We keep losing inspection and security customers because our dealers have nothing between the toy camera drones and the big cinema rigs. I'd like a six-rotor surveillance drone with a steadied camera, 810 mm between opposite motors. Plan on 120 a year, sold through specialist dealers. To leave everyone a margin, a complete aircraft without camera has to cost us under $2,500. Dealers must be able to swap a crashed motor with hand tools, no soldering.

It flies on the six-cell packs they already stock: 22.2 V, 9 Ah, 170 x 54 x 53 mm, 1.15 kg. With nothing hung underneath I want 20 minutes, so about 480 W. Each rotor should pull 21 N flat out. Take-off mass is 5.8 kg with 1 kg of payload. Other payloads clip to two 10 mm rails, 60 mm between centres, so keep that fitting. It must survive a clumsy landing on two points, 93 N up at each, and it only flies in dry weather. For transport it has to fit a van shelf of 1,350 x 600 x 550 mm with the propellers on.

The camera is a 390 g compact, about 120 x 65 x 70 mm over the lens, with a 1/4-20 tripod thread and a micro-HDMI socket. It has to turn round and round without winding up, at 90 degrees a second, look straight down and 25 degrees up, and hold the horizon through 40 degrees of bank. The operator needs a live picture. Nothing on the camera mount may come closer than 50 mm to the ground, whichever way it points.

## Design

**What the brief fixes**

Six motors on an 810 mm circle stand 405 mm from their neighbours. A 381 mm propeller leaves 24 mm between discs. The load cases are 21 N up at each motor and 93 N up at one end of each skid. The pack holds 22.2 x 9 = 200 Wh; using 80%, 480 W lasts 20 minutes.

**Getting 1.2 m of rotors onto a 600 mm shelf**

| Choice | Taken | Rejected, and why |
|---|---|---|
| Transport | Four arms fold flat beside two fixed ones: 1,191 x 500 mm | Rigid frame: still about 760 mm wide with the blades turned in. Arms folding down: a blade laid along its arm reaches about 490 mm below a hub only 370 mm up, and one turned across it meets its neighbour |
| Arm tube | 25 x 1 mm: a folding arm bends about 0.6 mm at full thrust | 16 x 1 mm: a quarter of the stiffness, 2.5 mm, and no width for the 15 mm hole that passes the phase leads' socket |
| Frame material | Aluminium 6061, with carbon arm and leg tubes | Aluminium tubes too: about 220 g heavier. Carbon plates: cost more and insulate the speed controllers |
| Battery | On top, to one side | Under the hub: takes the camera's place. Top centre: displaces the flight controller |
| Camera support | Yoke with motor and idler | One-sided arm: the whole cradle hangs on the tilt motor's bearings, 13.5 mm apart |

The price aim decides for aluminium, and mass pays for it. In the arm and leg tubes it would pay too much, so those are carbon, at a higher price. Their fibres run mostly lengthwise, for at least 70 GPa, so an arm bends no more than an aluminium one; full thrust puts 15 MPa on it at the fold's collar.

The folding arms pivot 60 mm from the centre. Folded, their motors lie 60 mm from the fixed arm's motor, so the 46 mm cans clear by 14 mm and the wider mounts by about 5 mm. The blades must first be turned along their arms.

**Hub and fold locks**

Two 2 mm plates, 34 mm apart, hold everything. Each fixed arm sits in three split clamps, and the outer two also carry a leg bracket. Screws that pinch a carbon tube are tightened to 0.5 N m, about 830 N each. Under an 8 mm clamp that presses on the tube with 8 MPa and puts about 100 MPa round its wall. A landing pulls at most 540 N on a bracket screw. Tightening can scatter by 30%, down to 580 N, and the tube's resin creeps, so it isn't shown that the joint stays shut. That, the clamps' grip on carbon, and whether its wall bears that pressure, still need a test.

A folding arm turns on a 6 mm steel pillar. A collar 36 mm further out takes two locks: a sprung 4 mm pin, and a captive M4 thumb screw that removes the play. If the collar alone resists lift, it sees 21 x 345 / 36 = 200 N, or 27 MPa in the thumb screw's 3.1 mm neck. A 50 N sideways knock at the motor puts 480 N on the pin, 38 MPa in shear. Bending governs: 480 N at 2.75 mm from its barrel makes 210 MPa, and hardened steel bears over 600. The pin holds even if somebody forgets the screw.

**Landing on one end of a skid**

The rubber cap touches 230 mm from the leg. The 12 x 1 mm skid sees 93 x 108 = 10 N m at the collar that ends its 16 mm sleeve: 114 MPa. At the tee the sleeve alone would see 112 MPa, so the step evens out the stress. Both stay below the metal's 275 MPa yield. The 25 mm carbon leg bears 23.5 N m, or 54 MPa. At the edge of a bolt hole, carbon laid lengthwise can see five times that, 270 MPa, against some 400 MPa that I assume for the tube. The legs lean out 17 degrees and put the skids 430 mm apart, clear of the turning camera.

**Torque, axis by axis**

All nine motors drive directly. For the gimbal I assume that 90 degrees a second is reached in 0.2 s, which is 7.9 rad/s², with the mass taken at 100 mm radius (50 mm for tilt).

| Axis | Needs | Has, rated / peak | Carried by |
|---|---|---|---|
| Rotor, hover | 0.19 N m | 0.36 / 0.6 N m | two 4 x 13 x 5 bearings |
| Rotor, 21 N | 0.39 N m | same | same |
| Pan | 1.3 kg: 0.10 N m | 0.15 / 0.25 N m | two 8 x 16 x 5 bearings |
| Roll | 0.9 kg: 0.07, plus 0.04 for 5 mm of imbalance | same | same |
| Tilt | 0.56 kg: 0.01, plus 0.03 for 5 mm of imbalance | same | two bearings and an idler |

Full thrust exceeds the rotor motor's continuous rating, so it is for bursts.

**Keeping the picture still**

The gimbal hangs on twelve rubber balls rated 300 g each, 3.6 kg for at most 1.5 kg. Four headed pins catch it after 1.5 mm if the balls stretch. With the camera aboard, the rotors hover at 4,400 rpm or more, so at 73 Hz and up. Two gussets stiffen the corner between pan arm and neck; I estimate the lowest frame mode at just over 30 Hz, still to be tested.

Two dowels locate each bolted corner, one in a reamed hole and one in a slot. The slot frees the dowels' spacing but still fixes the angle. The camera slides on its tray to balance.

**Pieces and processes at 120 a year**

| Pieces | Material | Process | What it asks of the shape |
|---|---|---|---|
| Hub and damper plates, battery tray, neck, yoke sides, cheeks | 6061-T6 | laser-cut sheet; dowel seats finished on the mill | flat parts, no bends |
| Arms, legs | roll-wrapped carbon | sawn tube, drilled | straight, stock size; cut edges sealed with resin |
| Skids, rails, mast | 6061-T6; mast 7075-T6 | sawn tube | straight, stock sizes |
| Mounts, clamps, brackets, pan arm, yoke bar | 6061-T6 | milled | inside corners a cutter can reach |
| Motor bases, small fittings | 6061-T6 | turned | round sections, few chuckings |
| Motor bells, stub axle | 7075-T6 | turned | same |
| Pivot pillars, thumb screws; motor shafts | 303; 420 stainless | turned; shafts hardened and ground | round sections from bar |
| Propellers | PA6-GF30 | injection moulded | dies part along the blade |
| Tees, controller case, slip ring holder | PA12 | nylon powder printing | no tooling, closed eyes allowed |
| Skid caps | EPDM | moulded | simple two-part mould |

Only the propellers and skid caps get moulds: the blade needs a repeatable twisted section, and both wear out and sell as spares.

**Bought parts and leads**

Stators, magnet rings, bearings, 40 A speed controllers, radios, gimbal controller, slip ring and fasteners are bought; the power and flight boards are our own, in FR4. The speed controllers lie flat on the lower plate, which spreads their heat. Phase leads run inside the arms to a plug under each mount.

Camera HDMI goes to a converter under the tray. Composite video then passes through the hollow tilt and roll shafts and an eight-way slip ring to the transmitter.

**Building and mending it**

Motors, arms, legs and gimbal are built separately. The power board goes onto the lower plate with its controllers already soldered. Arms are laid in, the upper plate closes the hub, and legs, gimbal, electronics and battery follow. Propellers go on last. No soldered lead holds the upper plate. A mount comes off with its motor after four cap screws, one tie and one plug. The cap screws go back at 0.5 N m, with a torque screwdriver, so that they don't crush the carbon.

**Check against the brief**

The model doesn't yet have the lighter hub plates and milled parts that the take-off mass calls for.

| Target | Verdict |
|---|---|
| 810 mm between motors | Met: 2 x 405 mm |
| 21 N a rotor | To be tested; bursts only |
| 5.8 kg with 1 kg payload | Missed: about 6.1 kg estimated, which is 4.9 kg of parts without the gimbal, some 0.2 kg of leads and the payload. 300 g must still go from the hub plates and milled parts; how far each can be thinned has to be worked out against its loads, and the aircraft must be weighed |
| 20 minutes bare at 480 W | To be tested; about 450 W estimated |
| Stocked battery; dry weather | Size met: the tray is 170 x 54 mm, with straps round the 53 mm height. Dealers must still confirm that their packs have the 180 A anti-spark plug and give 114 A at full thrust. Dry weather met; motors and electronics are not sealed |
| 10 mm rails at 60 mm, 1 kg | Met; 1 kg gives the tubes under 4 MPa, even at their ends, against a yield of 275 |
| Landing, 93 N on two skid ends | To be tested: the tubes hold by calculation, but the carbon's strength is assumed, and printed tees, bonds and brackets are unproven |
| Shelf 1,350 x 600 x 550 mm | Met: 1,191 x 500 x 485 mm, folded |
| Camera fit | Met: 1/4-20 screw and HDMI plug; the 148 mm between the cheeks takes the 120 mm body and 9 mm of plug |
| Endless pan; 90 down, 25 up; 40 roll | Met: endless; 90 down, 30 up; 45 each way |
| 90 degrees a second | To be tested; the torque suffices by calculation |
| 50 mm above ground | Met: over 60 mm at the roll stop |
| Live picture | Provided; range to be tested |
| Motor swap without soldering | Met: motor and mount change as one unit, with the plug already fitted |
| Under $2,500 | Not costed; served by aluminium stock, few moulds and mostly bought electronics, but the carbon tubes add to it. Parts and labour must be priced for 120 a year before release |

What stays open or has to be accepted:

- Gimbal and camera weigh about 1.5 kg, more than the rated payload. With them the aircraft is about 6.6 kg and flies some 14 minutes. Half a kilo won't come cheaply out of a 1.1 kg gimbal, so a question for the buyer: may the camera version fly at about 6.3 kg, once the frame has lost its 300 g?
- The battery pulls the mass centre about 11 mm to its side, which the rotors there must trim.
- A leg enters the picture when the camera looks sideways. The buyer must say whether that will do, or the legs have to swing up.
- The propeller root sees an estimated 30 MPa at top speed and needs a spin test.
- Pulling the battery plug is the only hard disconnect, and with the discs 24 mm apart a hand reaches it only past turning blades. The radio disarms the motors only through the flight controller, so its board carries a separate watchdog chip, which silences the throttle leads if the processor hangs. Before release, a bench test must show that the speed controllers then stop the motors; if they don't, the radio needs a motor cut-off of its own.

design.py (build123d, millimetres) builds the pieces and their assembly, and ends with product, the parts list, where each made piece names the folder of its shop programs. Its other words: bodies: what moves as one, the first standing still; joins: how the copies of a body hold; joints: a tree, each at 0 in the pose drawn; stops: copies that meet at the end of a range; cables: drawn only; order: each copy with the way it comes from, and how far; show: about six seconds of the product at work; carries: the load of its use; yearly: how many are made in a year; spec: the ratings, loads, sizes and flows of such a product; drives: what moves each axis; tools: tool points with their payload; balances: it walks, flies, swims or balances. Part 1 of 4:

FILE: design.py
"""Folding six-rotor camera drone, 810 mm between motors, with a three-axis gimbal. The nose points to -y."""
import math

from build123d import *

# Every machine screw without a lock nut goes in with medium thread locker; the thumb screws have a nylon patch on the thread
# Screws that pinch a carbon tube are tightened to 0.5 N m; at the leg bolts the drag of the lock nut comes on top
# Each bell with its magnet ring is balanced with putty, and each propeller by sanding the heavier blade, to 1 g mm

M3, M3_CORE, M3_CLEAR, M3_SINK, M4, M4_CORE, M4_CLEAR = 3, 2.5, 3.4, 6.72, 4, 3.3, 4.5
CLINCH_HOLE, CLINCH_M6 = 4.2, (8.7, 11, 4)  # the M6 nut's shank, body and height
LEAD_IN, CUTTER_R = 0.5, 3.2
GLUE_GAP, SEAT_PRESS, JOURNAL_PLAY, PIN_PRESS = 0.05, 0.01, 0.02, 0.02  # bearings are pressed in by their outer rings; the shafts slide through the inner ones
TUBE_D, TUBE_WALL, TUBE_PLAY, BORE_PLAY = 25, 1, 0.1, 0.15  # room a side for a drawn tube's outside and for its bore

# Landing gear
LEG_RAKE, LEG_X, LEG_SPAN = 17, 112, 353
LEG_FOOT, LEG_HEAD = 10, 8  # the tube's ends, from the skid's axis and from the hub
LEG_L = LEG_SPAN - LEG_FOOT - LEG_HEAD
BRACKET_W, BRACKET_IN, BRACKET_OUT, BRACKET_H = 42, 23, 16.5, 14
SOCKET_R, SOCKET_FLAT, SOCKET_L, SOCKET_SLIT, SOCKET_BOLT = 16.5, 15, 40, 1.5, 30
SOCKET_BORE = TUBE_D + TUBE_PLAY
TEE_R, TEE_H, TEE_BARREL, TEE_L, TEE_BOLT = 17, 42, 11.5, 58, 30
TEE_BOSS = TEE_R + 0.5
TEE_WEB, TEE_PLAY = 10, 0.3  # room for the epoxy in both bores
SKID_D, SKID_L, SLEEVE_D, SLEEVE_L = 12, 490, 16, 236
SKID_COLLAR_D, SKID_COLLAR_T, SKID_COLLAR_L = 20, 4, 12
FOOT_D, FOOT_L, FOOT_NOSE, FOOT_DEPTH, FOOT_GRIP = 27, 32, 18, 27, 0.8
SKID_Z = FOOT_D / 2

# Hub
PLATE_T, HUB_GAP = 2, 34
HUB_Z = SKID_Z + LEG_SPAN * math.cos(math.radians(LEG_RAKE))
FLOOR_Z = HUB_Z + PLATE_T
ARM_Z = FLOOR_Z + HUB_GAP / 2
ROOF_Z = FLOOR_Z + HUB_GAP
DECK_Z = ROOF_Z + PLATE_T
HUB_OUTLINE = [(122, 24), (104, 34), (98, 58), (78, 86), (44, 105)]
HUB_WINDOW = [(78, 28), (96, 28), (91, 55), (78, 55)]
CABLE_WINDOW_Y = 45
PILLAR_D, PILLAR_THREAD, SPACER_AT = 6, 8, (25, 100)
CLAMP_W, CLAMP_T, CLAMP_PITCH, CLAMP_GAP, CLAMP_X = 41, 8, 33, 0.25, (50, 96, 118)  # the outer two are screwed into the leg bracket

# Arms and their folds
MOTOR_R, ARMS, SIDE, FOLDING, FRONT = 405, range(6), (0, 3), (1, 2, 4, 5), (4, 5)
FOLD, UNLOCK, FOLD_WAY = 60, 720, {1: -1, 2: 1, 4: -1, 5: 1}
PIVOT_R, BLOCK_W, BLOCK_IN, BLOCK_OUT, SHIM_T, PIVOT_PLAY = 60, 29, 9, 14, 0.5, 0.05
BLOCK_H = HUB_GAP - 2 * SHIM_T - 0.2
LOCK_AT, LOCK_T, LOCK_Y, LOCK_EAR, LOCK_CHEEK, PINCH_Y, PINCH_Z, SLIT = 36, 12, 20, -5, 15, 19, 6, 2.5
THUMB_D, THUMB_H, THUMB_PIN, THUMB_SHANK, THUMB_NECK, THUMB_TURNS, M4_PITCH, WAVE_WASHER = 14, 9, 6, 5.5, 7.5, 3, 0.7, (6.4, 12, 0.5)
THUMB_CLIP, CLIP_PLAY = (2.3, 6, 0.6), 0.05  # DIN 6799
THUMB_GROOVE = WAVE_WASHER[2] + PLATE_T + HUB_GAP / 2 + LOCK_EAR + THUMB_TURNS * M4_PITCH
THUMB_L = THUMB_GROOVE + THUMB_CLIP[2] + 1
LOCK_SLOT, LOCK_BORE = THUMB_PIN + 0.3, (THUMB_PIN + 0.1, 4)
LATCH_THREAD, LATCH_PIN, LATCH_HOLE, LATCH_REACH, LATCH_STROKE, LATCH_BODY, LATCH_KNOB = 6, 4, 4.3, 3.5, 4, (10, 10), (12, 9)  # index plunger
ROOT_BUSH = (19.5, 3, 1.5)  # bore, depth in the tube and lip
SIDE_ROOT = CLAMP_X[0] - CLAMP_T / 2 - 1
FOLD_ROOT = PIVOT_R - BLOCK_IN

# Motor mount, from the motor's axis and the tube's
SADDLE_IN, SADDLE_OUT, SADDLE_R, SADDLE_EAR = -64, -29, 15.5, 8
CAP_T, CAP_EAR, CAP_X = 12, 8, (-58, -36)
SEAT_Z, SEAT_T, SEAT_R, POCKET_R = -6, 4, 26, 24
RIB_Z, RIB_END, NOSE_X, NOSE_W, NOSE_Z = 4, -4, (18, 29), 22, -SADDLE_R
DOWEL_X, DOWEL_D, DOWEL_L = -58, 3, 6
LEAD_HOLE_X, LEAD_HOLE_D, TIE_X = -86, 15, -47  # the MR30 socket passes this hole, and the slit grommet goes in after it
LEAD_GROMMET = (10, 17.5, 1.2)  # bore, outside and lip
TUBE_END = MOTOR_R + SADDLE_OUT
ARM_TIES = {0: 307, 5: 168}  # on which arms, and how far out

# Rotor motor 4114, from its foot
CAN_D, CAN_BORE, STATOR_D, AIR_GAP, SLOTS, POLES = 46, 44, 41, 0.3, 24, 22
FLANGE_D, FLANGE_T, SPIGOT, MOTOR_PCD, VENT_R, VENT = 44, 5, 1.5, 25, 17.5, (5, 30)
BOSS_D, BOSS_Z, STACK_Z, STACK, COIL = 17, 25, 10, 14, 2.5
SHAFT_D, ROTOR_BEARING, BEARING_Z = 4, (4, 6.9, 13, 5), (-1, 20)  # 624
CAN_Z, BELL_Z, BELL_RIM, PROP_Z, PROP_SEAT = (6, 30), 27.5, 31.5, 37, 22
SHAFT_PRESS, SHAFT_Z, WASHER_T = 0.02, (-4, 45), 0.5
ROTOR_CLIP, PROP_PILOT = (3.2, 7, 0.6), SHAFT_D - 0.1  # DIN 6799
ROTOR_CLIP_Z = BEARING_Z[0] - WASHER_T - ROTOR_CLIP[2]
ROTOR_GROOVE_TOP = ROTOR_CLIP_Z + ROTOR_CLIP[2] + CLIP_PLAY

# Propeller 15 x 5.5: radius, leading and trailing edge across, their heights, thickness
PROP_HUB, PROP_T, PROP_PITCH, BLADE_EDGE, CAMBER = 28, 6, 12, 0.9, 0.03  # seat: 4 mm pilot, two M3 12 apart
PROP_BUSH, BUSH_SEAT = (3.1, 4.5), 4.6  # steel bushes take the screws' clamp; they are bonded in drilled and reamed holes, so the hub has no hoop stress and no weld line
BLADE = [(6, 10.5, -10.5, 3, 3, 5.2), (18, 10, -10, 4.2, 2.2, 5.2), (30, 12, -13, 7.2, 0.4, 4.5), (45, 17, -19, 11.2, -1.6, 3.6), (62, 18, -22, 12.5, -1.7, 3),
         (85, 16, -21, 10.9, 1, 2.6), (115, 13.5, -18, 9.9, 3.7, 2.2), (145, 11, -14, 9.6, 5.8, 1.8), (168, 8.5, -11, 9.6, 7.1, 1.5),
         (180, 6, -9, 9.7, 7.8, 1.4), (187, 3, -7, 9.5, 8.3, 1.2), (190.5, -0.5, -4, 9.2, 8.8, 1.1)]
PROP_CAP = (26, 12, 3)
BLADE_ANGLES = (102, -28, 26, 95, -28, 29)

# Electrics
PDB_W, PDB_CORNER, PDB_PITCH, PDB_HOLE, PAYLOAD_PITCH, BOARD_T, STANDOFF_L = 64, 9, 44, 3.2, 5, 1.6, 6
PDB_Z = HUB_Z + STANDOFF_L
PDB_ESC_Y, PDB_ESC_PITCH, PDB_BATTERY, PDB_OUTLETS = 26, 6, (6, -6), {"gimbal": (0, 12), "payload": (0, -16), "flight": (-26, 7), "video": (-26, -7)}
ESC, ESC_X, ESC_Y, TIE_W, TIE_T, TIE_SLOT = (18, 36, 8), 12, 86, 3.6, 1, 2.5  # all six lie flat on the lower plate, which spreads their heat
END_ROTORS = {-1: (5, 4, 6), 1: (3, 1, 2)}  # the rotors that the nose's and the tail's controllers drive, from -x to +x, and so the order of the pins in their throttle plug
BATTERY, BATTERY_X, TRAY_PITCH, PAD_T = (54, 170, 53), 64, (34, 128), 2
FILM_RIM, FILM_T = 6.5, 0.5  # the shrink film laps over the pack's ends
GRIP_AT, GRIP_HALF, GRIP_DROP, BATTERY_LEAD = (5.5, -30.5), 6.8, 5, 6.3
STRAP_W, STRAP_T, STRAP_Y = 20, 1.2, 42
TRAY_Z = ROOF_Z + STANDOFF_L
CASE, CASE_WALL, CASE_LIFT, CASE_POST, EAR_PITCH, EAR_T = (40, 60, 16), 1.6, 4, 11, (56, 42), 2
LID_GAP = 0.5  # the case's rim stays this far under the lid, so that the screws clamp the board between the posts
# The flight controller, 80 g with its weights, floats on four hollow balls: it bounces at 28 Hz, sways at 14 and rocks at up to 42, and the rotors hover at 65 Hz and more
BOBBIN, BOBBIN_WALL, BOBBIN_BELLY, BOBBIN_STEM, BOBBIN_NECK, BOBBIN_BORE = (12, 14), 0.7, 7, 7.4, 6, 4
WEIGHT, WEIGHT_PLAY, PANNIER_WALL = (10, 24, 12), 0.3, 1.2
WEIGHT_X = (CASE[0] + WEIGHT[0]) / 2 + WEIGHT_PLAY
FLIGHT_BOARD, FLIGHT_PITCH, FLIGHT_HOLE, LAMP_AT, LID_SCREW = (36, 56), (29, 49), 2.7, (-12, 1.5), (2.2, 16, 4.2, 1.8)
# Keyed, latching JST GH connectors on the flight board: poles and places. Only the two throttle connectors are alike
GH_PITCH, GH_ENDS, GH_DEPTH, GH_SOCKET, GH_MATED = 1.25, 4.5, 4.2, 4, 7.3
CONNECTORS = {"Supply connector": (5, [(-6, 23.6)]), "Throttle connector": (6, [(5.5, -23.6), (5.5, 23.6)]), "Receiver connector": (3, [(-6, -23.6)]),
              "Telemetry connector": (4, [(-6, -16.8)]), "Satellite connector": (10, [(0.8, 16.8)]), "Command connector": (2, [(13, 16.8)])}
CASE_Z = DECK_Z + CASE_LIFT
MAST_AT, MAST_D, MAST_L, MAST_FOOT, MAST_SEAT, MAST_HEAD, PUCK = (-53, 30), 6, 72, 24, 11, 10, (52, 11)
MAST_Z = DECK_Z + MAST_SEAT
RADIOS = {"Receiver": ((-78, -4), (26, 44, 12)), "Telemetry radio": ((-52, -74), (24, 36, 9)), "Video transmitter": ((-58, 70), (24, 34, 10))}
# Aerials hang under the hub, a quarter wave or more from the damper plates at the tail: place, length, and diameter of rod and end
TONGUE_ROOT, TONGUE_TIP, TONGUE_W = (70, 78), (90, 102), 16
AERIALS, AERIAL_FOOT = {"Telemetry aerial": ((-82, -70), 100, 7, 6), "Receiver aerial": ((-TONGUE_TIP[0], TONGUE_TIP[1]), 62, 6, 5), "Video aerial": (TONGUE_TIP, 52, 5, 16)}, (10, 10)
MAIN_PLUG, MAIN_PLUG_AT, XT60, XT60_AT = (25, 13, 16), (50, -138, 387), (16, 8, 18), (-50, -140, 181)
BALANCE_PLUG, BALANCE_PLUG_AT = (6, 20, 8), (33, -134, 392)
MR30, MR30_AT = (11, 13, 5.4), (-53, 0, -34)

# Payload rails: 10 mm tubes, 60 apart
RAIL_D, RAIL_Y, RAIL_X, RAIL_DROP, HANGER_Y = 10, (-75, 115), 30, 12, (-34, 73)
RAIL_L, RING_BORE, PAYLOAD_TIE_Y, PAYLOAD_LEAD = RAIL_Y[1] - RAIL_Y[0], 9.5, -66, 3.2
HANGER_T, HANGER_PITCH, HANGER_FOOT, HANGER_R, RING_D = 8, 30, 4.2, 10, 14
RAIL_Z = HUB_Z - RAIL_DROP
GIMBAL_PLUG, GIMBAL_PLUG_Y = (10, 7, 13), 111  # tied under the right rail's tail
GIMBAL_PLUG_Z = RAIL_Z - (RAIL_D + GIMBAL_PLUG[1]) / 2

# Gimbal
PAN_Y, TILT_Y, GIMBAL_Z = 20, -10, 164
YOKE_HANG, YOKE_DROP, YOKE_SCREW, YOKE_PINCH, YOKE_JAW = 30, 10, 14, 42, 8
WING, WING_NOTCH, DAMPER_X, DAMPER_YS, DAMPER_D, DAMPER_NECK, DAMPER_GAP = (81, 48), 34, 59, (12, 26, 40), 13, 7, 13
DROP_AT, DROP_HOLE, DROP_HEAD, DROP_GAP = (45, 13), 10, (13, 2), 1.5
UPPER_Z = RAIL_Z - YOKE_DROP - PLATE_T
LOWER_Z = UPPER_Z - DAMPER_GAP - PLATE_T
G_H, G_FLANGE, G_BOSS_D, G_BOSS_Z, G_STACK_Z, G_STACK, G_COIL = 25, 4.5, 20, 17, 8, 8, 2  # motor 4108
G_CAN_Z, G_BELL_Z, G_PILOT, G_BORE, G_TAIL, G_BASE_PCD, G_BELL_PCD = (5.3, 21.5), 19, 12, 5, -4.5, 30, 22
G_BEARING, G_BEARING_Z, G_CLIP = (8, 10.6, 16, 5), (-1.5, 12), (7, 14, 0.9)  # 688 and DIN 6799
G_CLIP_Z = G_BEARING_Z[0] - WASHER_T - G_CLIP[2]  # a shim, picked to take up the play, keeps the clip off the outer ring
G_GROOVE_TOP, G_LINER = G_CLIP_Z + G_CLIP[2] + CLIP_PLAY, (G_TAIL - 0.5, G_H + SPIGOT + 2)
G_VENT, IDLER_BORE, IDLER_THREAD, END_THREAD = (6, 32), 14, 7, 8.5
PAN_ARM_T, NECK_Y, NECK_W, NECK_T, NECK_R, NECK_PITCH, CONTROLLER_PITCH = 8, 96, 40, 4, 50, 24, 45
PAN_ARM_Z = LOWER_Z - G_H - PAN_ARM_T
# Two gussets brace the neck against the pan arm, inside their width: with the camera, the frame's lowest modes lie over 30 Hz
GUSSET, GUSSET_T, GUSSET_X, GUSSET_TIP, GUSSET_RAIL = (60, 93), 6, 15, 9, 7
GUSSET_TOP, GUSSET_BACK, GUSSET_THREADS = (14, 48), (12, 85), (9, 7)  # their screws from the corner, and the threads' depths
NECK_H = PAN_ARM_Z + PAN_ARM_T - GIMBAL_Z
BAR_X, BAR_T, BAR_H, BAR_PITCH, SIDE_T = (-104, 97), 6, 20, 7, 3
BAR_HOLE, BAR_HOLES_X = 10, range(32, 81, 16)  # round holes keep the bar stiff in torsion
BAR_Y = NECK_Y - G_H
REACH = BAR_Y - BAR_T / 2 - TILT_Y
IDLER_Z, IDLER_L, STUB_D, STUB_T, STUB_NECK, END_CAP = (-26, 48), 16, 30, 5, 1, (38, 2, 23, 13)
CRADLE_X = (BAR_X[0] + IDLER_L + STUB_NECK + STUB_T + SIDE_T, BAR_X[1] - G_H - SIDE_T)
CRADLE_W, CRADLE_T, CRADLE_DROP, CRADLE_PITCH = 36, 6, 26, 20
PEG_D, PEG_L, PEG_DEPTH, NECK_PEGS, BAR_PEGS, CRADLE_PEGS = 2, 8, 5, 34, 15, 30  # two dowels locate each corner of the frame
PEG_HOLE, PEG_SLOT = PEG_D + PIN_PRESS, (2.4, 2.04)  # each plate takes one dowel in a reamed hole and the other in a milled slot, whose width holds +-0.02
ROLL_STOP, ROLL_STOP_R, TILT_STOPS, TILT_STOP_R, TILT_PIN_L, TILT_GROOVE = 50, 27, (-95, 35), 11.5, 8, (3.4, 2.5)  # 5 degrees past the controller's limits
SLIP_RING, SPINDLE, HOLDER, HOLDER_SPIGOT, ENCODER_LEAD_R = (12.5, 13.5), (4.45, 7), (23, 2, 16, 8), (19.6, 2.7), 9.2
HOLDER_PITCH, HOLDER_EAR = 30, 8
ENCODER_MAGNET, ENCODER_SENSOR = (13, 1.4), (14.6, 2)
CAMERA, CAMERA_AT, LENS_X, LENS_Z, LENS = (120, 32, 64), (-8, -2), 17, 31, (60, 32)
TRIPOD_D, TRIPOD_PITCH, TRIPOD_REACH = 6.35, 1.27, 4.5  # ISO 1222 tripod screw, 1/4-20 UNC
VIDEO_PLUG, VIDEO_NOSE, VIDEO_AT = (9, 10, 17), (5, 6.4, 2.8), (-8, 7)  # right-angle micro-HDMI, in the camera's side
CONVERTER, CONVERTER_X = (28, 36, 7), 39  # HDMI to composite video, under the tray's right window

LOW = (Align.CENTER, Align.CENTER, Align.MIN)
CUT = Mode.SUBTRACT


def corners(x, y):
    return [(x, y), (-x, y), (-x, -y), (x, -y)]


def circle_of(pcd, count=4, start=45):
    return [(pcd / 2 * math.cos(math.radians(start + 360 * k / count)), pcd / 2 * math.sin(math.radians(start + 360 * k / count))) for k in range(count)]


def outline(points, radius=0, plane=Plane.XY):
    """A polygon with rounded corners, as a sketch. A third number is that corner's own radius."""
    with BuildSketch(plane) as sketch:
        with BuildLine():
            Polyline(*[point[:2] for point in points], close=True)
        make_face()
        for x, y, r in [(*point, radius)[:3] for point in points]:
            if r:
                fillet(sketch.vertices().sort_by(lambda v: math.hypot(v.X - x, v.Y - y))[0], r)
    return sketch.sketch


def turned(points):
    """A half section (radius, z), ready to be revolved."""
    return outline(points, plane=Plane.XZ)


def holes(d, depth, at, along=(0, 0, -1), core=0):
    """Cuts a hole at each mouth; with core it is a blind thread, whose drill goes on for 1.5."""
    for mouth in at:
        with Locations(Plane(origin=mouth, z_dir=along)):
            Cylinder(d / 2, depth, align=LOW, mode=CUT)
            if core:
                Cylinder(core / 2, depth + 1.5, align=LOW, mode=CUT)


def lead_in(d, at, along=(0, 0, -1)):
    for mouth in at:
        with Locations(Plane(origin=mouth, z_dir=along)):
            Cone(d / 2 + LEAD_IN, d / 2, LEAD_IN, align=LOW, mode=CUT)


def peg_holes(at, along):
    """Blind reamed holes, tight on their dowels."""
    holes(PEG_D - PIN_PRESS, PEG_DEPTH + 0.5, at, along, core=PEG_D - 0.2)


def peg_seats(hole, slot):
    """The hole places a plate on its dowels; the slot points at the hole, so it clocks the plate and leaves their distance free."""
    with BuildSketch() as sketch:
        with Locations(hole):
            Circle(PEG_HOLE / 2)
        with Locations(slot):
            SlotOverall(*PEG_SLOT, rotation=math.degrees(math.atan2(hole[1] - slot[1], hole[0] - slot[0])))
    return sketch.sketch


def raised(points, z):
    return [(x, y, z) for x, y in points]


# ---------------------------------------------------------------- hub

LOCK_R, COS, SIN = PIVOT_R + LOCK_AT, math.cos(math.radians(60)), math.sin(math.radians(60))
PIVOTS = corners(PIVOT_R * COS, PIVOT_R * SIN)
LATCHES = corners(LOCK_R * COS, LOCK_R * SIN)
COLLAR_SCREWS = corners(LOCK_R * COS - PINCH_Y * SIN, LOCK_R * SIN + PINCH_Y * COS)
CLAMP_SCREWS = [corners(x, CLAMP_PITCH / 2) for x in CLAMP_X]
HANGERS = [(side * RAIL_X, y) for y in HANGER_Y for side in (1, -1)]
HANGER_SCREWS = [(x + side * HANGER_PITCH / 2, y) for x, y in HANGERS for side in (1, -1)]
TRAY_HOLES = corners(TRAY_PITCH[0] / 2, TRAY_PITCH[1] / 2)
TRAY_SCREWS = [(BATTERY_X + x, y) for x, y in TRAY_HOLES]
PDB_SCREWS = corners(PDB_PITCH / 2, PDB_PITCH / 2)
BOBBINS = corners(EAR_PITCH[0] / 2, EAR_PITCH[1] / 2)


def hub_shape():
    """What both hub plates share: rim, windows, and the holes of pillars and clamps."""
    rim = [(sx * x, sy * y) for sx, sy in corners(1, 1) for x, y in HUB_OUTLINE[::sx * sy]]
    windows = [outline([(sx * x, sy * y) for x, y in HUB_WINDOW[::sx * sy]], 4) for sx, sy in corners(1, 1)]
    blank = outline(rim, 5)
    with BuildSketch() as sketch:
        add(blank)
        add(windows, mode=CUT)
        with Locations(*PIVOTS, *corners(*SPACER_AT), *CLAMP_SCREWS[2]):
            Circle(M3_CLEAR / 2, mode=CUT)
        with Locations((0, CABLE_WINDOW_Y), (0, -CABLE_WINDOW_Y)):
            RectangleRounded(20, 18, 5, mode=CUT)
    return sketch.sketch


def make_lower_plate():
    shape, slot_r, slot_angle = hub_shape().face(), math.hypot(LOCK_AT, LOCK_Y), math.degrees(math.atan2(LOCK_Y, LOCK_AT))
    slots = [Edge.make_circle(slot_r, Plane(origin=(*pivot, 0)), start, start + FOLD) for pivot, k in zip(PIVOTS, FOLDING)
             for start in [60 * k + FOLD_WAY[k] * slot_angle + min(FOLD_WAY[k] * FOLD, 0)]]
    with BuildPart() as plate:
        with BuildSketch() as plan:
            add(shape)
            for side in (1, -1):  # the tongues carry the aerials clear of the gimbal
                SlotArc(Edge.make_line(*[(side * x, y) for x, y in (TONGUE_ROOT, TONGUE_TIP)]), TONGUE_W)
            fillet(plan.vertices().filter_by(lambda v: shape.outer_wire().distance_to(v) < 0.01 and min(v.distance_to(corner) for corner in shape.vertices()) > 0.01), 4)
            for arc in slots:  # the thumb screws run in these, whose ends stop the arms
                SlotArc(arc, LOCK_SLOT, mode=CUT)
            RectangleRounded(20, 44, 6, mode=CUT)
            with Locations(*corners(50, 53)):
                RectangleRounded(18, 24, 7, mode=CUT)
            with Locations((73, 0), (-73, 0)):
                RectangleRounded(28, 22, 6, mode=CUT)
            with Locations(*CLAMP_SCREWS[0], *HANGER_SCREWS, *PDB_SCREWS):
                Circle(CLINCH_HOLE / 2, mode=CUT)
            with Locations(*LATCHES):
                Circle(CLINCH_M6[0] / 2, mode=CUT)
            with Locations(*CLAMP_SCREWS[1], *[aerial[0] for aerial in AERIALS.values()]):
                Circle(M3_CLEAR / 2, mode=CUT)
            with Locations(*corners(ESC_X + (ESC[0] + TIE_SLOT) / 2, ESC_Y)):
                SlotOverall(8, TIE_SLOT, rotation=90, mode=CUT)
        extrude(amount=PLATE_T)
    return plate.part


def make_upper_plate():
    shape = hub_shape()
    with BuildPart() as plate:
        with BuildSketch():
            add(shape)
            RectangleRounded(30, 50, 8, mode=CUT)
            with Locations((-12, 80), (12, -80)):  # air for the speed controllers
                RectangleRounded(14, 28, 6, mode=CUT)
            with Locations((74, 0)):
                RectangleRounded(28, 36, 8, mode=CUT)
            with Locations(*CLAMP_SCREWS[1], *COLLAR_SCREWS):  # these screws are reached through the plate, and stay in when it comes off
                Circle(3.25, mode=CUT)
            with Locations((56, 41), (56, -41)):
                RectangleRounded(30, 28, 7, mode=CUT)
            with Locations(*CLAMP_SCREWS[0]):
                Circle(M3_CLEAR / 2, mode=CUT)
            with Locations(*BOBBINS):
                Circle(BOBBIN_NECK / 2, mode=CUT)
            with Locations(*TRAY_SCREWS):
                Circle(CLINCH_HOLE / 2, mode=CUT)
            with Locations(MAST_AT):
                Circle(M4_CLEAR / 2, mode=CUT)
            with Locations(*[(GRIP_AT[0] + side * (GRIP_HALF + TIE_SLOT / 2), GRIP_AT[1]) for side in (1, -1)]):  # a tie holds the battery leads here
                SlotOverall(6.4, TIE_SLOT, rotation=90, mode=CUT)
            with Locations((-36, 0)):
                SlotOverall(24, 10, rotation=90, mode=CUT)
        extrude(amount=PLATE_T)
    return plate.part


def pillar(d):
    r, c = d / 2, 0.3
    with BuildPart() as part:
        revolve(turned([(0, 0), (r - c, 0), (r, c), (r, HUB_GAP - c), (r - c, HUB_GAP), (0, HUB_GAP)]), Axis.Z)
        holes(M3, PILLAR_THREAD, [(0, 0, HUB_GAP)], core=M3_CORE)
        holes(M3, PILLAR_THREAD, [(0, 0, 0)], (0, 0, 1), core=M3_CORE)
    return part.part


def make_spacer():
    return pillar(PILLAR_D)


def make_pivot_pillar():
    return pillar(PILLAR_D - PIVOT_PLAY)


def make_clamp_half():
    """The tube runs along x. A dowel in the seat sets the arm's length and keeps its motor upright."""
    with BuildPart() as half:
        with BuildSketch(Plane.YZ) as section:
            with Locations((0, CLAMP_GAP)):
                Rectangle(CLAMP_W, HUB_GAP / 2 - CLAMP_GAP, align=(Align.CENTER, Align.MIN))
            Circle(TUBE_D / 2, mode=CUT)
            chamfer(section.vertices(), LEAD_IN)
        extrude(amount=CLAMP_T / 2, both=True)
        holes(M3_CLEAR, HUB_GAP / 2, [(0, side * CLAMP_PITCH / 2, HUB_GAP / 2) for side in (1, -1)])
        holes(DOWEL_D - PIN_PRESS, HUB_GAP / 2, [(0, 0, HUB_GAP / 2)])
    return half.part


# ---------------------------------------------------------------- arms

def make_pivot_block():
    with BuildPart() as block:
        with BuildSketch(Plane.YZ.offset(-BLOCK_IN)) as section:
            Rectangle(BLOCK_W, BLOCK_H)
            fillet(section.vertices(), 9)
            Circle(TUBE_D / 2 + TUBE_PLAY, mode=CUT)
        extrude(amount=BLOCK_IN + BLOCK_OUT)
        lead_in(TUBE_D + 2 * TUBE_PLAY, [(BLOCK_OUT, 0, 0)], (-1, 0, 0))
        holes(PILLAR_D, BLOCK_H, [(0, 0, BLOCK_H / 2)])
    return block.part


def make_lock_collar():
    """Pinched on the tube. The latch's pin springs into its foot when the arm is open, and the thumb screw draws it onto the lower plate."""
    foot, top, ear, jaw = -HUB_GAP / 2, HUB_GAP / 2 - 0.3, LOCK_Y + 5, PINCH_Y + 4
    section = outline([(ear, foot), (ear, LOCK_EAR), (LOCK_CHEEK, LOCK_EAR, 1.6), (LOCK_CHEEK, PINCH_Z), (7, top), (-7, top), (-14, PINCH_Z, CUTTER_R), (-jaw, PINCH_Z), (-jaw, -9), (-15, -9, CUTTER_R), (-9, foot)], 1, Plane.YZ)
    with BuildPart() as collar:
        extrude(section, LOCK_T / 2, both=True)
        holes(TUBE_D, LOCK_T, [(LOCK_T / 2, 0, 0)], (-1, 0, 0))
        lead_in(TUBE_D, [(LOCK_T / 2, 0, 0)], (-1, 0, 0))
        lead_in(TUBE_D, [(-LOCK_T / 2, 0, 0)], (1, 0, 0))
        with Locations((0, -jaw, 0)):
            Box(LOCK_T, jaw, SLIT, mode=CUT)
        holes(M3_CLEAR, PINCH_Z, [(0, -PINCH_Y, PINCH_Z)])
        holes(M3, 9, [(0, -PINCH_Y, 0)])
        holes(LATCH_HOLE, -foot, [(0, 0, foot)], (0, 0, 1))
        holes(M4, LOCK_EAR - foot, [(0, LOCK_Y, foot)], (0, 0, 1))
        holes(*LOCK_BORE, [(0, LOCK_Y, foot)], (0, 0, 1))
        with Locations((0, LOCK_Y, foot + LOCK_BORE[1])):
            Cone(LOCK_BORE[0] / 2, 0, 0.3 * LOCK_BORE[0], align=LOW, mode=CUT)
    return collar.part


def make_thumb_screw():
    """Its plain shank runs in the lower plate's slot, and its flat shoulder clamps over a wave washer. A clip at its tip stops it after three turns."""
    r, relief, pin, groove, seat = THUMB_D / 2, M4_CORE / 2 - 0.1, THUMB_PIN / 2, THUMB_CLIP[0] / 2, WAVE_WASHER[1] / 2
    near, far = CLIP_PLAY - THUMB_GROOVE, -THUMB_GROOVE - THUMB_CLIP[2]
    with BuildPart() as screw:
        revolve(turned([(0, -THUMB_L), (M4 / 2 - 0.5, -THUMB_L), (M4 / 2, 0.5 - THUMB_L), (M4 / 2, far), (groove, far), (groove, near), (M4 / 2, near), (M4 / 2, -THUMB_NECK), (relief, -THUMB_NECK),
                        (relief, -THUMB_SHANK), (pin - 0.3, -THUMB_SHANK), (pin, 0.3 - THUMB_SHANK), (pin, 0), (seat, 0), (seat, 2.5), (r, 3.5), (r, THUMB_H - 0.5), (r - 0.5, THUMB_H), (0, THUMB_H)]), Axis.Z)
    return screw.part


def tube(d, length, plane=Plane.XY):
    with BuildPart() as part:
        with BuildSketch(plane):
            Circle(d / 2)
            Circle(d / 2 - TUBE_WALL, mode=CUT)
        extrude(amount=length)
    return part.part


def arm(root, pivot):
    """Along x, from the hub's centre."""
    blank = tube(TUBE_D, TUBE_END - root, Plane.YZ.offset(root))
    with BuildPart() as part:
        add(blank)
        holes(LEAD_HOLE_D, TUBE_D / 2, [(MOTOR_R + LEAD_HOLE_X, 0, 0)])
        holes(DOWEL_D + 0.1, TUBE_D / 2, [(MOTOR_R + DOWEL_X, 0, 0)])
        if pivot:
            holes(PILLAR_D + 0.2, TUBE_D, [(PIVOT_R, 0, TUBE_D / 2)])
        else:
            holes(DOWEL_D + 0.1, TUBE_D / 2, [(CLAMP_X[0], 0, 0)])
    return part.part


def make_side_arm():
    return arm(SIDE_ROOT, False)


def make_folding_arm():
    return arm(FOLD_ROOT, True)


def make_motor_mount():
    """A saddle for the tube, two ribs that fall to the motor's seat, and a nose."""
    under, half = SEAT_Z - SEAT_T, CLAMP_W / 2
    with BuildPart() as mount:
        with BuildSketch(Plane.YZ.offset(SADDLE_IN)) as saddle:
            Circle(SADDLE_R)
            Rectangle(CLAMP_W, 2 * SADDLE_EAR)
            fillet(saddle.vertices().filter_by(lambda v: abs(v.X) < half - 1), 5.5)
            Circle(TUBE_D / 2, mode=CUT)
            with Locations((0, -CLAMP_GAP)):
                Rectangle(CLAMP_W, SADDLE_R + 1, align=(Align.CENTER, Align.MIN), mode=CUT)
        extrude(amount=SADDLE_OUT - SADDLE_IN)
        with BuildSketch(Plane.XY.offset(under)) as plan:
            Circle(SEAT_R)
            with BuildLine():
                touch = math.atan2(half, SADDLE_OUT) - math.acos(SEAT_R / math.hypot(half, SADDLE_OUT))
                x, y = SEAT_R * math.cos(touch), SEAT_R * math.sin(touch)
                Polyline((SADDLE_OUT, half), (SADDLE_OUT, -half), (x, -y), (x, y), close=True)
            make_face()
            with Locations((NOSE_X[1], 0)):
                RectangleRounded(NOSE_X[1], NOSE_W, 3, align=(Align.MAX, Align.CENTER))
            fillet(plan.vertices().filter_by(lambda v: 0 < v.X < SEAT_R), 3.5)
        extrude(amount=RIB_Z - under)
        extrude(outline([(SADDLE_OUT, RIB_Z), (RIB_END, SEAT_Z), (NOSE_X[1] + 1, SEAT_Z), (NOSE_X[1] + 1, RIB_Z)], plane=Plane.XZ), SEAT_R + 1, both=True, mode=CUT)
        holes(2 * POCKET_R, RIB_Z - SEAT_Z, [(0, 0, RIB_Z)])
        with BuildSketch(Plane.XY.offset(under)):
            with Locations((sum(NOSE_X) / 2, 0)):
                RectangleRounded(NOSE_X[1] - NOSE_X[0], NOSE_W, 3)
        extrude(amount=NOSE_Z - under)
        with BuildSketch(Plane.XY.offset(under)):
            Circle(BOSS_D / 2 + 0.05)
            with Locations((-VENT_R, 0)):
                SlotOverall(15, 6.5, rotation=90)
            with Locations((0, VENT_R), (0, -VENT_R)):
                SlotOverall(15, 6.5)
        extrude(amount=SEAT_T, mode=CUT)
        lead_in(BOSS_D + 0.1, [(0, 0, SEAT_Z)])
        holes(M3_CLEAR, SEAT_T, raised(circle_of(MOTOR_PCD), SEAT_Z))
        holes(M3, SADDLE_R, [(x, side * CLAMP_PITCH / 2, 0) for x in CAP_X for side in (1, -1)])
        holes(DOWEL_D - PIN_PRESS, SADDLE_R, [(DOWEL_X, 0, 0)])
    return mount.part


def make_mount_cap():
    with BuildPart() as cap:
        with BuildSketch(Plane.YZ) as section:
            Circle(SADDLE_R - 0.5)
            RectangleRounded(CLAMP_W, 2 * CAP_EAR, 1)
            fillet(section.vertices().filter_by(lambda v: 1 < abs(v.X) < SADDLE_R and v.Y > 1), 1.6)
            Circle(TUBE_D / 2, mode=CUT)
            with Locations((0, CLAMP_GAP)):
                Rectangle(CLAMP_W, SADDLE_R + 1, align=(Align.CENTER, Align.MAX), mode=CUT)
        extrude(amount=CAP_T / 2, both=True)
        holes(M3_CLEAR, CAP_EAR, [(0, side * CLAMP_PITCH / 2, CAP_EAR) for side in (1, -1)])
    return cap.part


# ---------------------------------------------------------------- motors and propellers

def vents(radius, width, arc, count, start=0):
    paths = [Edge.make_circle(radius, Plane.XY, start + 360 * k / count - arc / 2, start + 360 * k / count + arc / 2) for k in range(count)]
    with BuildSketch() as sketch:
        for path in paths:
            SlotArc(path, width)
    return sketch.sketch


def base_section(flange_d, flange_t, boss_d, boss_z, stack_z, bearing, bearing_z):
    """A motor's base: spigot, flange, the stator's shoulder and boss, and a bearing seat at each end."""
    seat, boss, web, c = (bearing[2] - SEAT_PRESS) / 2, (boss_d - GLUE_GAP) / 2, bearing[2] / 2 - 1, 0.3
    return turned([(seat + c, -SPIGOT), (boss - c, -SPIGOT), (boss, c - SPIGOT), (boss, 0), (flange_d / 2 - c, 0), (flange_d / 2, c), (flange_d / 2, flange_t - c), (flange_d / 2 - c, flange_t),
                   (boss + 1.5, flange_t), (boss + 1.5, stack_z), (boss, stack_z), (boss, boss_z - LEAD_IN), (boss - LEAD_IN, boss_z), (seat + c, boss_z), (seat, boss_z - c), (seat, bearing_z[1]),
                   (web, bearing_z[1]), (web, bearing_z[0] + bearing[3]), (seat, bearing_z[0] + bearing[3]), (seat, c - SPIGOT)])


def make_motor_base():
    with BuildPart() as base:
        revolve(base_section(FLANGE_D, FLANGE_T, BOSS_D, BOSS_Z, STACK_Z, ROTOR_BEARING, BEARING_Z), Axis.Z)
        extrude(vents(VENT_R, *VENT, 4), FLANGE_T, mode=CUT)
        holes(M3, FLANGE_T, raised(circle_of(MOTOR_PCD), FLANGE_T))
    return base.part


def make_motor_bell():
    spigot = (CAN_BORE - GLUE_GAP) / 2
    with BuildPart() as bell:
        revolve(turned([(SHAFT_D / 2, BOSS_Z), (3.25, BOSS_Z), (3.25, BELL_Z), (spigot - LEAD_IN, BELL_Z), (spigot, BELL_Z + LEAD_IN), (spigot, CAN_Z[1]), (CAN_D / 2, CAN_Z[1]),
                        (CAN_D / 2, BELL_RIM), (CAN_D / 2 - 1.5, BELL_RIM + 1.5), (PROP_SEAT / 2, PROP_Z - 2), (PROP_SEAT / 2, PROP_Z), (SHAFT_D / 2 + 0.3, PROP_Z), (SHAFT_D / 2, PROP_Z - 0.3)]), Axis.Z)
        extrude(vents(16, 7, 24, 6), PROP_Z, mode=CUT)
        holes(M3, PROP_Z - BELL_Z, [(0, side * PROP_PITCH / 2, PROP_Z) for side in (1, -1)])
    return bell.part


def make_motor_shaft():
    r, press, pilot, groove, top, c = (SHAFT_D - JOURNAL_PLAY) / 2, (SHAFT_D + SHAFT_PRESS) / 2, PROP_PILOT / 2, ROTOR_CLIP[0] / 2, ROTOR_GROOVE_TOP, 0.3
    with BuildPart() as shaft:
        revolve(turned([(0, SHAFT_Z[0]), (r - c, SHAFT_Z[0]), (r, SHAFT_Z[0] + c), (r, ROTOR_CLIP_Z), (groove, ROTOR_CLIP_Z), (groove, top), (r, top), (r, BELL_Z), (press, BELL_Z),
                        (press, PROP_Z), (pilot, PROP_Z), (pilot, SHAFT_Z[1] - c), (pilot - c, SHAFT_Z[1]), (0, SHAFT_Z[1])]), Axis.Z)
    return shaft.part


def stator(bore, z, stack, coil):
    """Bought: a laminated stack with a coil on each tooth."""
    with BuildPart() as part:
        with BuildSketch(Plane.XY.offset(z)):
            Circle(13.5)
            with PolarLocations(STATOR_D / 2 - 4.1, SLOTS):
                Rectangle(8, 1.8)
            with PolarLocations(STATOR_D / 2 - 0.6, SLOTS):
                Rectangle(1, 4)
            Circle(bore / 2, mode=CUT)
        extrude(amount=stack)
        lead_in(bore, [(0, 0, z)], (0, 0, 1))
        with BuildSketch(Plane.XY.offset(z - coil)):
            with PolarLocations(VENT_R - 1, SLOTS):
                Rectangle(5.6, 3.3)
        extrude(amount=stack + 2 * coil)
    return part.part


def magnet_ring(span, z, stack):
    """Bought: a steel ring lined with magnets."""
    with BuildPart() as part:
        with BuildSketch(Plane.XY.offset(span[0])):
            Circle(CAN_D / 2)
            Circle(CAN_BORE / 2, mode=CUT)
        extrude(amount=span[1] - span[0])
        chamfer(part.edges().group_by(Axis.Z)[-1].sort_by(SortBy.RADIUS)[0], 0.3)
        with BuildSketch(Plane.XY.offset(z)):
            with PolarLocations(STATOR_D / 2 + AIR_GAP, POLES):
                Rectangle(1.5, 4.6, align=(Align.MIN, Align.CENTER))
        extrude(amount=stack)
    return part.part


def blade_line(row, side, hand):
    """Points from the trailing to the leading edge: the back (side 1), the mean line (0) or the face (-1)."""
    r, lead, trail, lead_z, trail_z, thick = row
    arch = CAMBER * (lead - trail) * min((r - BLADE[0][0]) / 30, 1)
    return [Vector(r, hand * (trail + (lead - trail) * s), trail_z + (lead_z - trail_z) * s + 4 * arch * s * (1 - s) + side * (BLADE_EDGE + (thick - BLADE_EDGE) * full) / 2)
            for s, full in ((0, 0), (0.2, 0.4), (0.4, 0.75), (0.6, 0.98), (0.8, 0.92), (1, 0))]


def blade_section(row, hand):
    back, face = blade_line(row, 1, hand), blade_line(row, -1, hand)[::-1]
    curves = [Edge.make_spline(points, parameters=list(range(len(points)))) for points in (back, face)]
    return Face(Wire([curves[0], Edge.make_line(back[-1], face[0]), curves[1], Edge.make_line(face[-1], back[0])]))


def propeller(hand):
    """The hub thins toward its rim, so that the blades run out of it without a notch."""
    r, seat, mid = PROP_HUB / 2, PROP_SEAT / 2 - 1, PROP_T / 2
    with BuildPart() as blade:
        loft([blade_section(row, hand) for row in BLADE])
    with BuildPart() as prop:
        revolve(turned([(0, 0), (seat, 0), (r - 0.1, mid - 1), (r, mid), (r - 0.1, mid + 1), (seat, PROP_T), (0, PROP_T)]), Axis.Z)
        with PolarLocations(0, 2):
            add(blade.part)
        holes(SHAFT_D, PROP_T, [(0, 0, PROP_T)])
        holes(BUSH_SEAT, PROP_T, [(0, side * PROP_PITCH / 2, PROP_T) for side in (1, -1)])
    return prop.part


def make_anticlockwise_propeller():
    return propeller(1)


def make_clockwise_propeller():
    return propeller(-1)


def make_propeller_cap():
    with BuildPart() as cap:
        with BuildSketch():
            SlotOverall(PROP_CAP[0], PROP_CAP[1], rotation=90)
            Circle(SHAFT_D / 2 + 0.1, mode=CUT)
            with Locations((0, PROP_PITCH / 2), (0, -PROP_PITCH / 2)):
                Circle(M3_CLEAR / 2, mode=CUT)
        extrude(amount=PROP_CAP[2])
    return cap.part


# ---------------------------------------------------------------- landing gear (z runs up the leg, y along the skid)

HUB_FACE = Plane(origin=(0, 0, 0), x_dir=(math.cos(math.radians(LEG_RAKE)), 0, -math.sin(math.radians(LEG_RAKE))), z_dir=(math.sin(math.radians(LEG_RAKE)), 0, math.cos(math.radians(LEG_RAKE))))
BRACKET_THREADS = [HUB_FACE.from_local_coords((x - LEG_X, side * CLAMP_PITCH / 2, 0)) for x in CLAMP_X[1:] for side in (1, -1)]
BRACKET_THREAD = 8.5


def make_leg_bracket():
    with BuildPart() as bracket:
        with BuildSketch(Plane.XY.offset(-BRACKET_H)):
            with Locations(((BRACKET_OUT - BRACKET_IN) / 2, 0)):
                RectangleRounded(BRACKET_IN + BRACKET_OUT, BRACKET_W, 5)
        extrude(amount=2 * BRACKET_H)
        split(bisect_by=HUB_FACE, keep=Keep.BOTTOM)
        with BuildSketch(Plane.XY.offset(-SOCKET_L)):
            Circle(SOCKET_R - 0.5)
            Rectangle(2 * SOCKET_R, 2 * SOCKET_FLAT, mode=Mode.INTERSECT)
        extrude(amount=SOCKET_L - BRACKET_H)
        holes(SOCKET_BORE, SOCKET_L - LEG_HEAD, [(0, 0, -SOCKET_L)], (0, 0, 1))
        holes(TUBE_D - 3, 2 * SOCKET_L, [(0, 0, -SOCKET_L)], (0, 0, 1))
        lead_in(SOCKET_BORE, [(0, 0, -SOCKET_L)], (0, 0, 1))
        with Locations((0, 0, -SOCKET_L)):
            Box(2 * SOCKET_R, SOCKET_SLIT, SOCKET_L - BRACKET_H - 2, align=LOW, mode=CUT)
        holes(M3_CLEAR, 2 * SOCKET_R, [(0, SOCKET_R, -SOCKET_BOLT)], (0, -1, 0))
        holes(M3, BRACKET_THREAD, BRACKET_THREADS, -HUB_FACE.z_dir, core=M3_CORE)
    return bracket.part


def make_leg():
    blank = tube(TUBE_D, LEG_L)
    with BuildPart() as leg:
        add(blank)
        holes(M3 + 0.1, TUBE_D, [(TUBE_D / 2, 0, TEE_BOLT - LEG_FOOT)], (-1, 0, 0))
        holes(M3 + 0.1, TUBE_D, [(0, TUBE_D / 2, LEG_SPAN - SOCKET_BOLT - LEG_FOOT)], (0, -1, 0))
    return leg.part


def make_tee():
    """Skid and leg are bonded in closed eyes, which bear a landing on one end of the skid in hoop tension, 14 MPa at most; a bolt crosses the leg."""
    web = [(TEE_L / 2 - 1, 0), (TEE_L / 2 - 1, TEE_BARREL + 3), (TEE_R - 1, TEE_H - 2)]
    with BuildPart() as tee:
        revolve(turned([(0, -4), (TEE_BARREL - 2, -4), (TEE_R, LEG_FOOT), (TEE_R, TEE_H - 1), (TEE_R - 1, TEE_H), (0, TEE_H)]), Axis.Z)
        Cylinder(TEE_BARREL, TEE_L, rotation=(90, 0, 0))
        extrude(outline(web + [(-y, z) for y, z in web[::-1]], 3, Plane.YZ), TEE_WEB / 2, both=True)
        with Locations(Plane.YZ), Locations((0, TEE_BOLT)):
            Cylinder(5, 2 * TEE_BOSS)
        holes(SLEEVE_D + TEE_PLAY, TEE_L, [(0, TEE_L / 2, 0)], (0, -1, 0))
        for side in (1, -1):
            lead_in(SLEEVE_D + TEE_PLAY, [(0, side * TEE_L / 2, 0)], (0, -side, 0))
        holes(TUBE_D + TEE_PLAY, TEE_H - LEG_FOOT, [(0, 0, TEE_H)])
        lead_in(TUBE_D + TEE_PLAY, [(0, 0, TEE_H)])
        holes(M3_CLEAR, 2 * TEE_BOSS, [(TEE_BOSS, 0, TEE_BOLT)], (-1, 0, 0))
    return tee.part


def make_skid():
    return tube(SKID_D, SKID_L)


def make_skid_sleeve():
    return tube(SLEEVE_D, SLEEVE_L)


def make_skid_collar():
    bore, plug, r, c = SKID_D / 2 + TUBE_PLAY, SLEEVE_D / 2 - TUBE_WALL - BORE_PLAY, SKID_COLLAR_D / 2, 0.3
    with BuildPart() as collar:
        revolve(turned([(bore, SKID_COLLAR_T - SKID_COLLAR_L), (plug - c, SKID_COLLAR_T - SKID_COLLAR_L), (plug, SKID_COLLAR_T - SKID_COLLAR_L + c), (plug, 0), (r - c, 0), (r, c),
                        (r, SKID_COLLAR_T - c), (r - c, SKID_COLLAR_T), (bore, SKID_COLLAR_T)]), Axis.Z)
    return collar.part


FOOT_BELLY = 12


def make_skid_cap():
    bore, nose = (SKID_D - FOOT_GRIP) / 2, FOOT_NOSE / 2
    with BuildPart() as cap:
        with BuildSketch(Plane.XZ):
            with BuildLine():
                ThreePointArc((nose, 0), (FOOT_D / 2, FOOT_BELLY), (nose, 2 * FOOT_BELLY))
                Line((nose, 2 * FOOT_BELLY), (nose - 0.2, FOOT_L - 3))
                RadiusArc((nose - 0.2, FOOT_L - 3), (nose - 3.2, FOOT_L), -3)
                Polyline((nose - 3.2, FOOT_L), (0, FOOT_L), (0, FOOT_DEPTH), (bore, FOOT_DEPTH), (bore, 1), (bore + 1, 0), (nose, 0))
            make_face()
        revolve(axis=Axis.Z)
    return cap.part

# ---------------------------------------------------------------- on the hub

PDB_WIRES = {"battery": (4.8, [(pole * PDB_BATTERY[0], PDB_BATTERY[1]) for pole in (1, -1)]),
             "controllers": (1.8, [(-side * (2 * slot + pole / 2) * PDB_ESC_PITCH, side * PDB_ESC_Y) for side in (-1, 1) for slot in (-1, 0, 1) for pole in (-1, 1)]),
             "payload": (2, [(PDB_OUTLETS["payload"][0] + pole * PAYLOAD_PITCH / 2, PDB_OUTLETS["payload"][1]) for pole in (-1, 1)])}  # hole, and its places, plus before minus


def make_power_board():
    with BuildPart() as board:
        with BuildSketch() as sketch:
            Rectangle(PDB_W, PDB_W)
            chamfer(sketch.vertices(), PDB_CORNER)
            for d, spots in [(PDB_HOLE, PDB_SCREWS), *PDB_WIRES.values()]:
                with Locations(*spots):
                    Circle(d / 2, mode=CUT)
        extrude(amount=BOARD_T)
    return board.part


FLIGHT_SCREWS = corners(FLIGHT_PITCH[0] / 2, FLIGHT_PITCH[1] / 2)


def make_flight_board():
    with BuildPart() as board:
        with BuildSketch():
            RectangleRounded(*FLIGHT_BOARD, 2)
            with Locations(*FLIGHT_SCREWS):
                Circle(FLIGHT_HOLE / 2, mode=CUT)
        extrude(amount=BOARD_T)
    return board.part


def make_controller_case():
    """Four ears snap onto the damper balls, and a pannier between each pair holds a weight."""
    pocket = [size + 2 * WEIGHT_PLAY for size in WEIGHT[:2]]
    with BuildPart() as case:
        with BuildSketch():
            RectangleRounded(CASE[0], CASE[1], 3.5)
        extrude(amount=CASE[2] - LID_GAP)
        with BuildSketch(Plane.XY.offset(BOBBIN[1] - CASE_LIFT)):
            with Locations((0, EAR_PITCH[1] / 2), (0, -EAR_PITCH[1] / 2)):
                SlotCenterToCenter(EAR_PITCH[0], BOBBIN[0])
            with Locations(*BOBBINS):
                Circle(BOBBIN_NECK / 2, mode=CUT)
        extrude(amount=EAR_T)
        with BuildSketch():
            RectangleRounded(2 * (WEIGHT_X + PANNIER_WALL) + pocket[0], pocket[1] + 2 * PANNIER_WALL, PANNIER_WALL)
        extrude(amount=CASE_WALL + WEIGHT[2])
        with BuildSketch(Plane.XY.offset(CASE_WALL)):
            RectangleRounded(CASE[0] - 2 * CASE_WALL, CASE[1] - 2 * CASE_WALL, 2)
            with Locations((WEIGHT_X, 0), (-WEIGHT_X, 0)):
                Rectangle(*pocket)
        extrude(amount=CASE[2], mode=CUT)
        with Locations(*FLIGHT_SCREWS):
            Cylinder(2.8, CASE_POST, align=LOW)
        holes(1.7, CASE_POST, raised(FLIGHT_SCREWS, CASE_POST))
    return case.part


def make_controller_weight():
    """Brass, which leaves the compass alone. The two bring the case's bounce and rocking below the rotors' speed."""
    with BuildPart() as weight:
        Box(*WEIGHT, align=LOW)
    return weight.part


def socket_width(poles):
    return (poles - 1) * GH_PITCH + GH_ENDS


def make_controller_lid():
    """Its posts hold the board down; the plugs and their latches stand out of its windows, and a hole shows the lamp and vents the barometer."""
    drop = CASE[2] - CASE_POST - BOARD_T
    with BuildPart() as lid:
        with BuildSketch():
            RectangleRounded(CASE[0], CASE[1], 3.5)
        extrude(amount=CASE_WALL)
        chamfer(lid.edges().group_by(Axis.Z)[-1], 0.6)
        with BuildSketch():
            RectangleRounded(CASE[0] - 2 * CASE_WALL - 0.5, CASE[1] - 2 * CASE_WALL - 0.5, 2)
            RectangleRounded(CASE[0] - 2 * CASE_WALL - 3, CASE[1] - 2 * CASE_WALL - 3, 1, mode=CUT)
        extrude(amount=-1.5)
        with Locations(*raised(FLIGHT_SCREWS, -drop)):
            Cylinder(2.8, drop, align=LOW)
        holes(2.6, drop + CASE_WALL, raised(FLIGHT_SCREWS, CASE_WALL))
        with BuildSketch():
            for poles, spots in CONNECTORS.values():
                with Locations(*spots):
                    Rectangle(socket_width(poles) + 1.6, 7)
            with Locations(LAMP_AT):
                Circle(1.5)
        extrude(amount=CASE_WALL, mode=CUT)
    return lid.part


def tray_shape():
    with BuildSketch() as sketch:
        RectangleRounded(BATTERY[0], BATTERY[1], 6)
        with Locations((0, 0), (0, 52), (0, -52)):
            RectangleRounded(20, 42, 8, mode=CUT)
    return sketch.sketch


def make_battery_tray():
    with BuildPart() as tray:
        extrude(tray_shape(), PLATE_T)
        with Locations(*raised(TRAY_HOLES, PLATE_T)):
            CounterSinkHole(M3_CLEAR / 2, M3_SINK / 2, counter_sink_angle=90)
    return tray.part


def make_battery_pad():
    with BuildPart() as pad:
        extrude(tray_shape(), PAD_T)
        holes(3, PAD_T, raised(TRAY_HOLES, PAD_T))  # for the key to the tray's screws
    return pad.part


def make_mast_foot():
    with BuildPart() as foot:
        revolve(turned([(0, 0), (9, 0), (9, 2.5), (5, 5), (5, MAST_FOOT - 0.5), (4.5, MAST_FOOT), (0, MAST_FOOT)]), Axis.Z)
        holes(MAST_D + 0.1, MAST_FOOT - MAST_SEAT, [(0, 0, MAST_FOOT)])
        holes(M4, MAST_SEAT, [(0, 0, MAST_SEAT)])
    return foot.part


def make_mast():
    return tube(MAST_D, MAST_L)


def make_mast_head():
    """From the mast's end."""
    with BuildPart() as head:
        revolve(turned([(0, -MAST_HEAD), (4.5, -MAST_HEAD), (4.5, -3), (8, 0), (15, 0), (15, 2), (0, 2)]), Axis.Z)
        holes(MAST_D + 0.1, MAST_HEAD, [(0, 0, 0)])
        holes(MAST_D - 2 * TUBE_WALL, 2, [(0, 0, 2)])
    return head.part


def make_rail():
    return tube(RAIL_D, RAIL_L)


def make_rail_hanger():
    """The rail runs along y."""
    with BuildPart() as hanger:
        with BuildSketch(Plane.XZ) as section:
            Circle(HANGER_R)
            Rectangle(2 * HANGER_R, RAIL_DROP, align=(Align.CENTER, Align.MIN))
            with Locations((0, RAIL_DROP)):
                RectangleRounded(HANGER_PITCH + 10, HANGER_FOOT, 0.5, align=(Align.CENTER, Align.MAX))
            fillet(section.vertices().filter_by(lambda v: abs(v.X) < HANGER_R + 1 and v.Y > 1), 2)
            Circle(RING_D / 2, mode=CUT)
        extrude(amount=HANGER_T / 2, both=True)
        holes(M4_CLEAR, HANGER_FOOT, [(side * HANGER_PITCH / 2, 0, RAIL_DROP) for side in (1, -1)])
    return hanger.part


# ---------------------------------------------------------------- gimbal

DAMPERS, DROP_PINS = [spot for y in DAMPER_YS for spot in corners(DAMPER_X, y)], corners(*DROP_AT)


def make_gimbal_hanger():
    """A bar with a pinched eye for each rail."""
    half = [(YOKE_PINCH + 4, -YOKE_DROP, 1), (YOKE_PINCH + 4, YOKE_JAW, 2), (RAIL_X - 4, YOKE_JAW, 4), (RAIL_X - 11, -3, CUTTER_R)]
    section = outline(half + [(-x, z, r) for x, z, r in half[::-1]], plane=Plane.XZ)
    with BuildPart() as hanger:
        extrude(section, HANGER_T / 2, both=True)
        holes(RAIL_D, HANGER_T, [(side * RAIL_X, HANGER_T / 2, 0) for side in (1, -1)], (0, -1, 0))
        with Locations((YOKE_PINCH, 0, 0), (-YOKE_PINCH, 0, 0)):
            Box(2 * (YOKE_PINCH - RAIL_X), HANGER_T, SLIT, mode=CUT)
        holes(M3_CLEAR, YOKE_DROP, [(side * YOKE_PINCH, 0, 0) for side in (1, -1)])
        holes(M3, YOKE_DROP, [(side * YOKE_PINCH, 0, YOKE_DROP) for side in (1, -1)] + [(side * YOKE_SCREW, 0, 0) for side in (1, -1)])
    return hanger.part


def wings(waist, pin_hole):
    """A damper plate: two wings with their windows, joined by a waist."""
    quarter = [WING, (WING_NOTCH, WING[1]), (WING_NOTCH, waist)]
    rim = outline([(sx * x, sy * y) for sx, sy in corners(1, 1) for x, y in quarter[::sx * sy]], 4)
    with BuildSketch() as sketch:
        add(rim)
        with Locations(*corners(DROP_AT[0], 32)):
            RectangleRounded(14, 20, 5, mode=CUT)
        with Locations(*DROP_PINS):
            Circle(pin_hole / 2, mode=CUT)
        with Locations((72, 0), (-72, 0)):
            RectangleRounded(12, 84, 5, mode=CUT)
        with Locations(*DAMPERS):
            Circle(DAMPER_NECK / 2, mode=CUT)
    return sketch.sketch


def make_upper_damper_plate():
    shape = wings(YOKE_HANG + 6, M3_CLEAR)
    with BuildPart() as plate:
        with BuildSketch():
            add(shape)
            RectangleRounded(52, 44, 12, mode=CUT)
            with Locations(*corners(YOKE_SCREW, YOKE_HANG)):
                Circle(M3_CLEAR / 2, mode=CUT)
        extrude(amount=PLATE_T)
    return plate.part


def motor_face(pilot, pcd):
    """The pilot and screw holes that take a gimbal motor's base or bell."""
    with BuildSketch() as sketch:
        Circle(pilot / 2 + 0.1)
        with Locations(*circle_of(pcd)):
            Circle(M3_CLEAR / 2)
    return sketch.sketch


def make_lower_damper_plate():
    shape, face = wings(CAN_D / 2, DROP_HOLE), motor_face(G_PILOT, G_BELL_PCD)
    with BuildPart() as plate:
        extrude(shape, PLATE_T)
        extrude(face, PLATE_T, mode=CUT)
    return plate.part


def make_drop_pin():
    """Hangs from the upper damper plate, free in a hole of the lower one. Its head catches the gimbal before a ball is stretched far enough to pull out."""
    r, head, neck, c = PILLAR_D / 2, DROP_HEAD[0] / 2, -DAMPER_GAP - PLATE_T - DROP_GAP, 0.3
    with BuildPart() as pin:
        revolve(turned([(0, neck - DROP_HEAD[1]), (head - c, neck - DROP_HEAD[1]), (head, neck - DROP_HEAD[1] + c), (head, neck), (r, neck), (r, -c), (r - c, 0), (0, 0)]), Axis.Z)
        holes(M3, PILLAR_THREAD, [(0, 0, 0)], core=M3_CORE)
    return pin.part


def make_slip_ring_holder():
    """Under the pan arm, in whose hole its spigot sits: the slip ring is bonded into it from below, and the pan encoder lies on it.
    Its flange stays inside the heads of the pan motor's screws, which bear on the arm; two screws of its own hold its ears."""
    flange, t, boss, deep = HOLDER[0] / 2, HOLDER[1], HOLDER[2] / 2, HOLDER[3]
    bore, spigot, high = SLIP_RING[0] / 2 + 0.15, HOLDER_SPIGOT[0] / 2, HOLDER_SPIGOT[1]
    with BuildPart() as holder:
        revolve(turned([(bore, 0), (bore, LEAD_IN - deep), (bore + LEAD_IN, -deep), (boss, -deep), (boss, -t), (flange, -t), (flange, 0), (spigot, 0), (spigot, high - 0.3), (spigot - 0.3, high),
                        (3.5, high), (3.5, 0)]), Axis.Z)
        with BuildSketch():
            SlotCenterToCenter(HOLDER_PITCH, HOLDER_EAR, rotation=90)
            Circle(boss, mode=CUT)
        extrude(amount=-t)
        holes(M3_CLEAR, t, [(0, side * HOLDER_PITCH / 2, 0) for side in (1, -1)])
        holes(2.2, t + high, [(ENCODER_LEAD_R, 0, high)])
    return holder.part


def make_gimbal_motor_base():
    with BuildPart() as base:
        revolve(base_section(CAN_D, G_FLANGE, G_BOSS_D, G_BOSS_Z, G_STACK_Z, G_BEARING, G_BEARING_Z), Axis.Z)
        extrude(vents(VENT_R, *G_VENT, 4), G_FLANGE, mode=CUT)
        with Locations((VENT_R, 0, 0)):  # the lead's way out
            Box(CAN_D / 2 - VENT_R, 5, G_FLANGE, align=(Align.MIN, Align.CENTER, Align.MIN), mode=CUT)
        holes(M3, G_FLANGE, raised(circle_of(G_BASE_PCD), G_FLANGE))
    return base.part
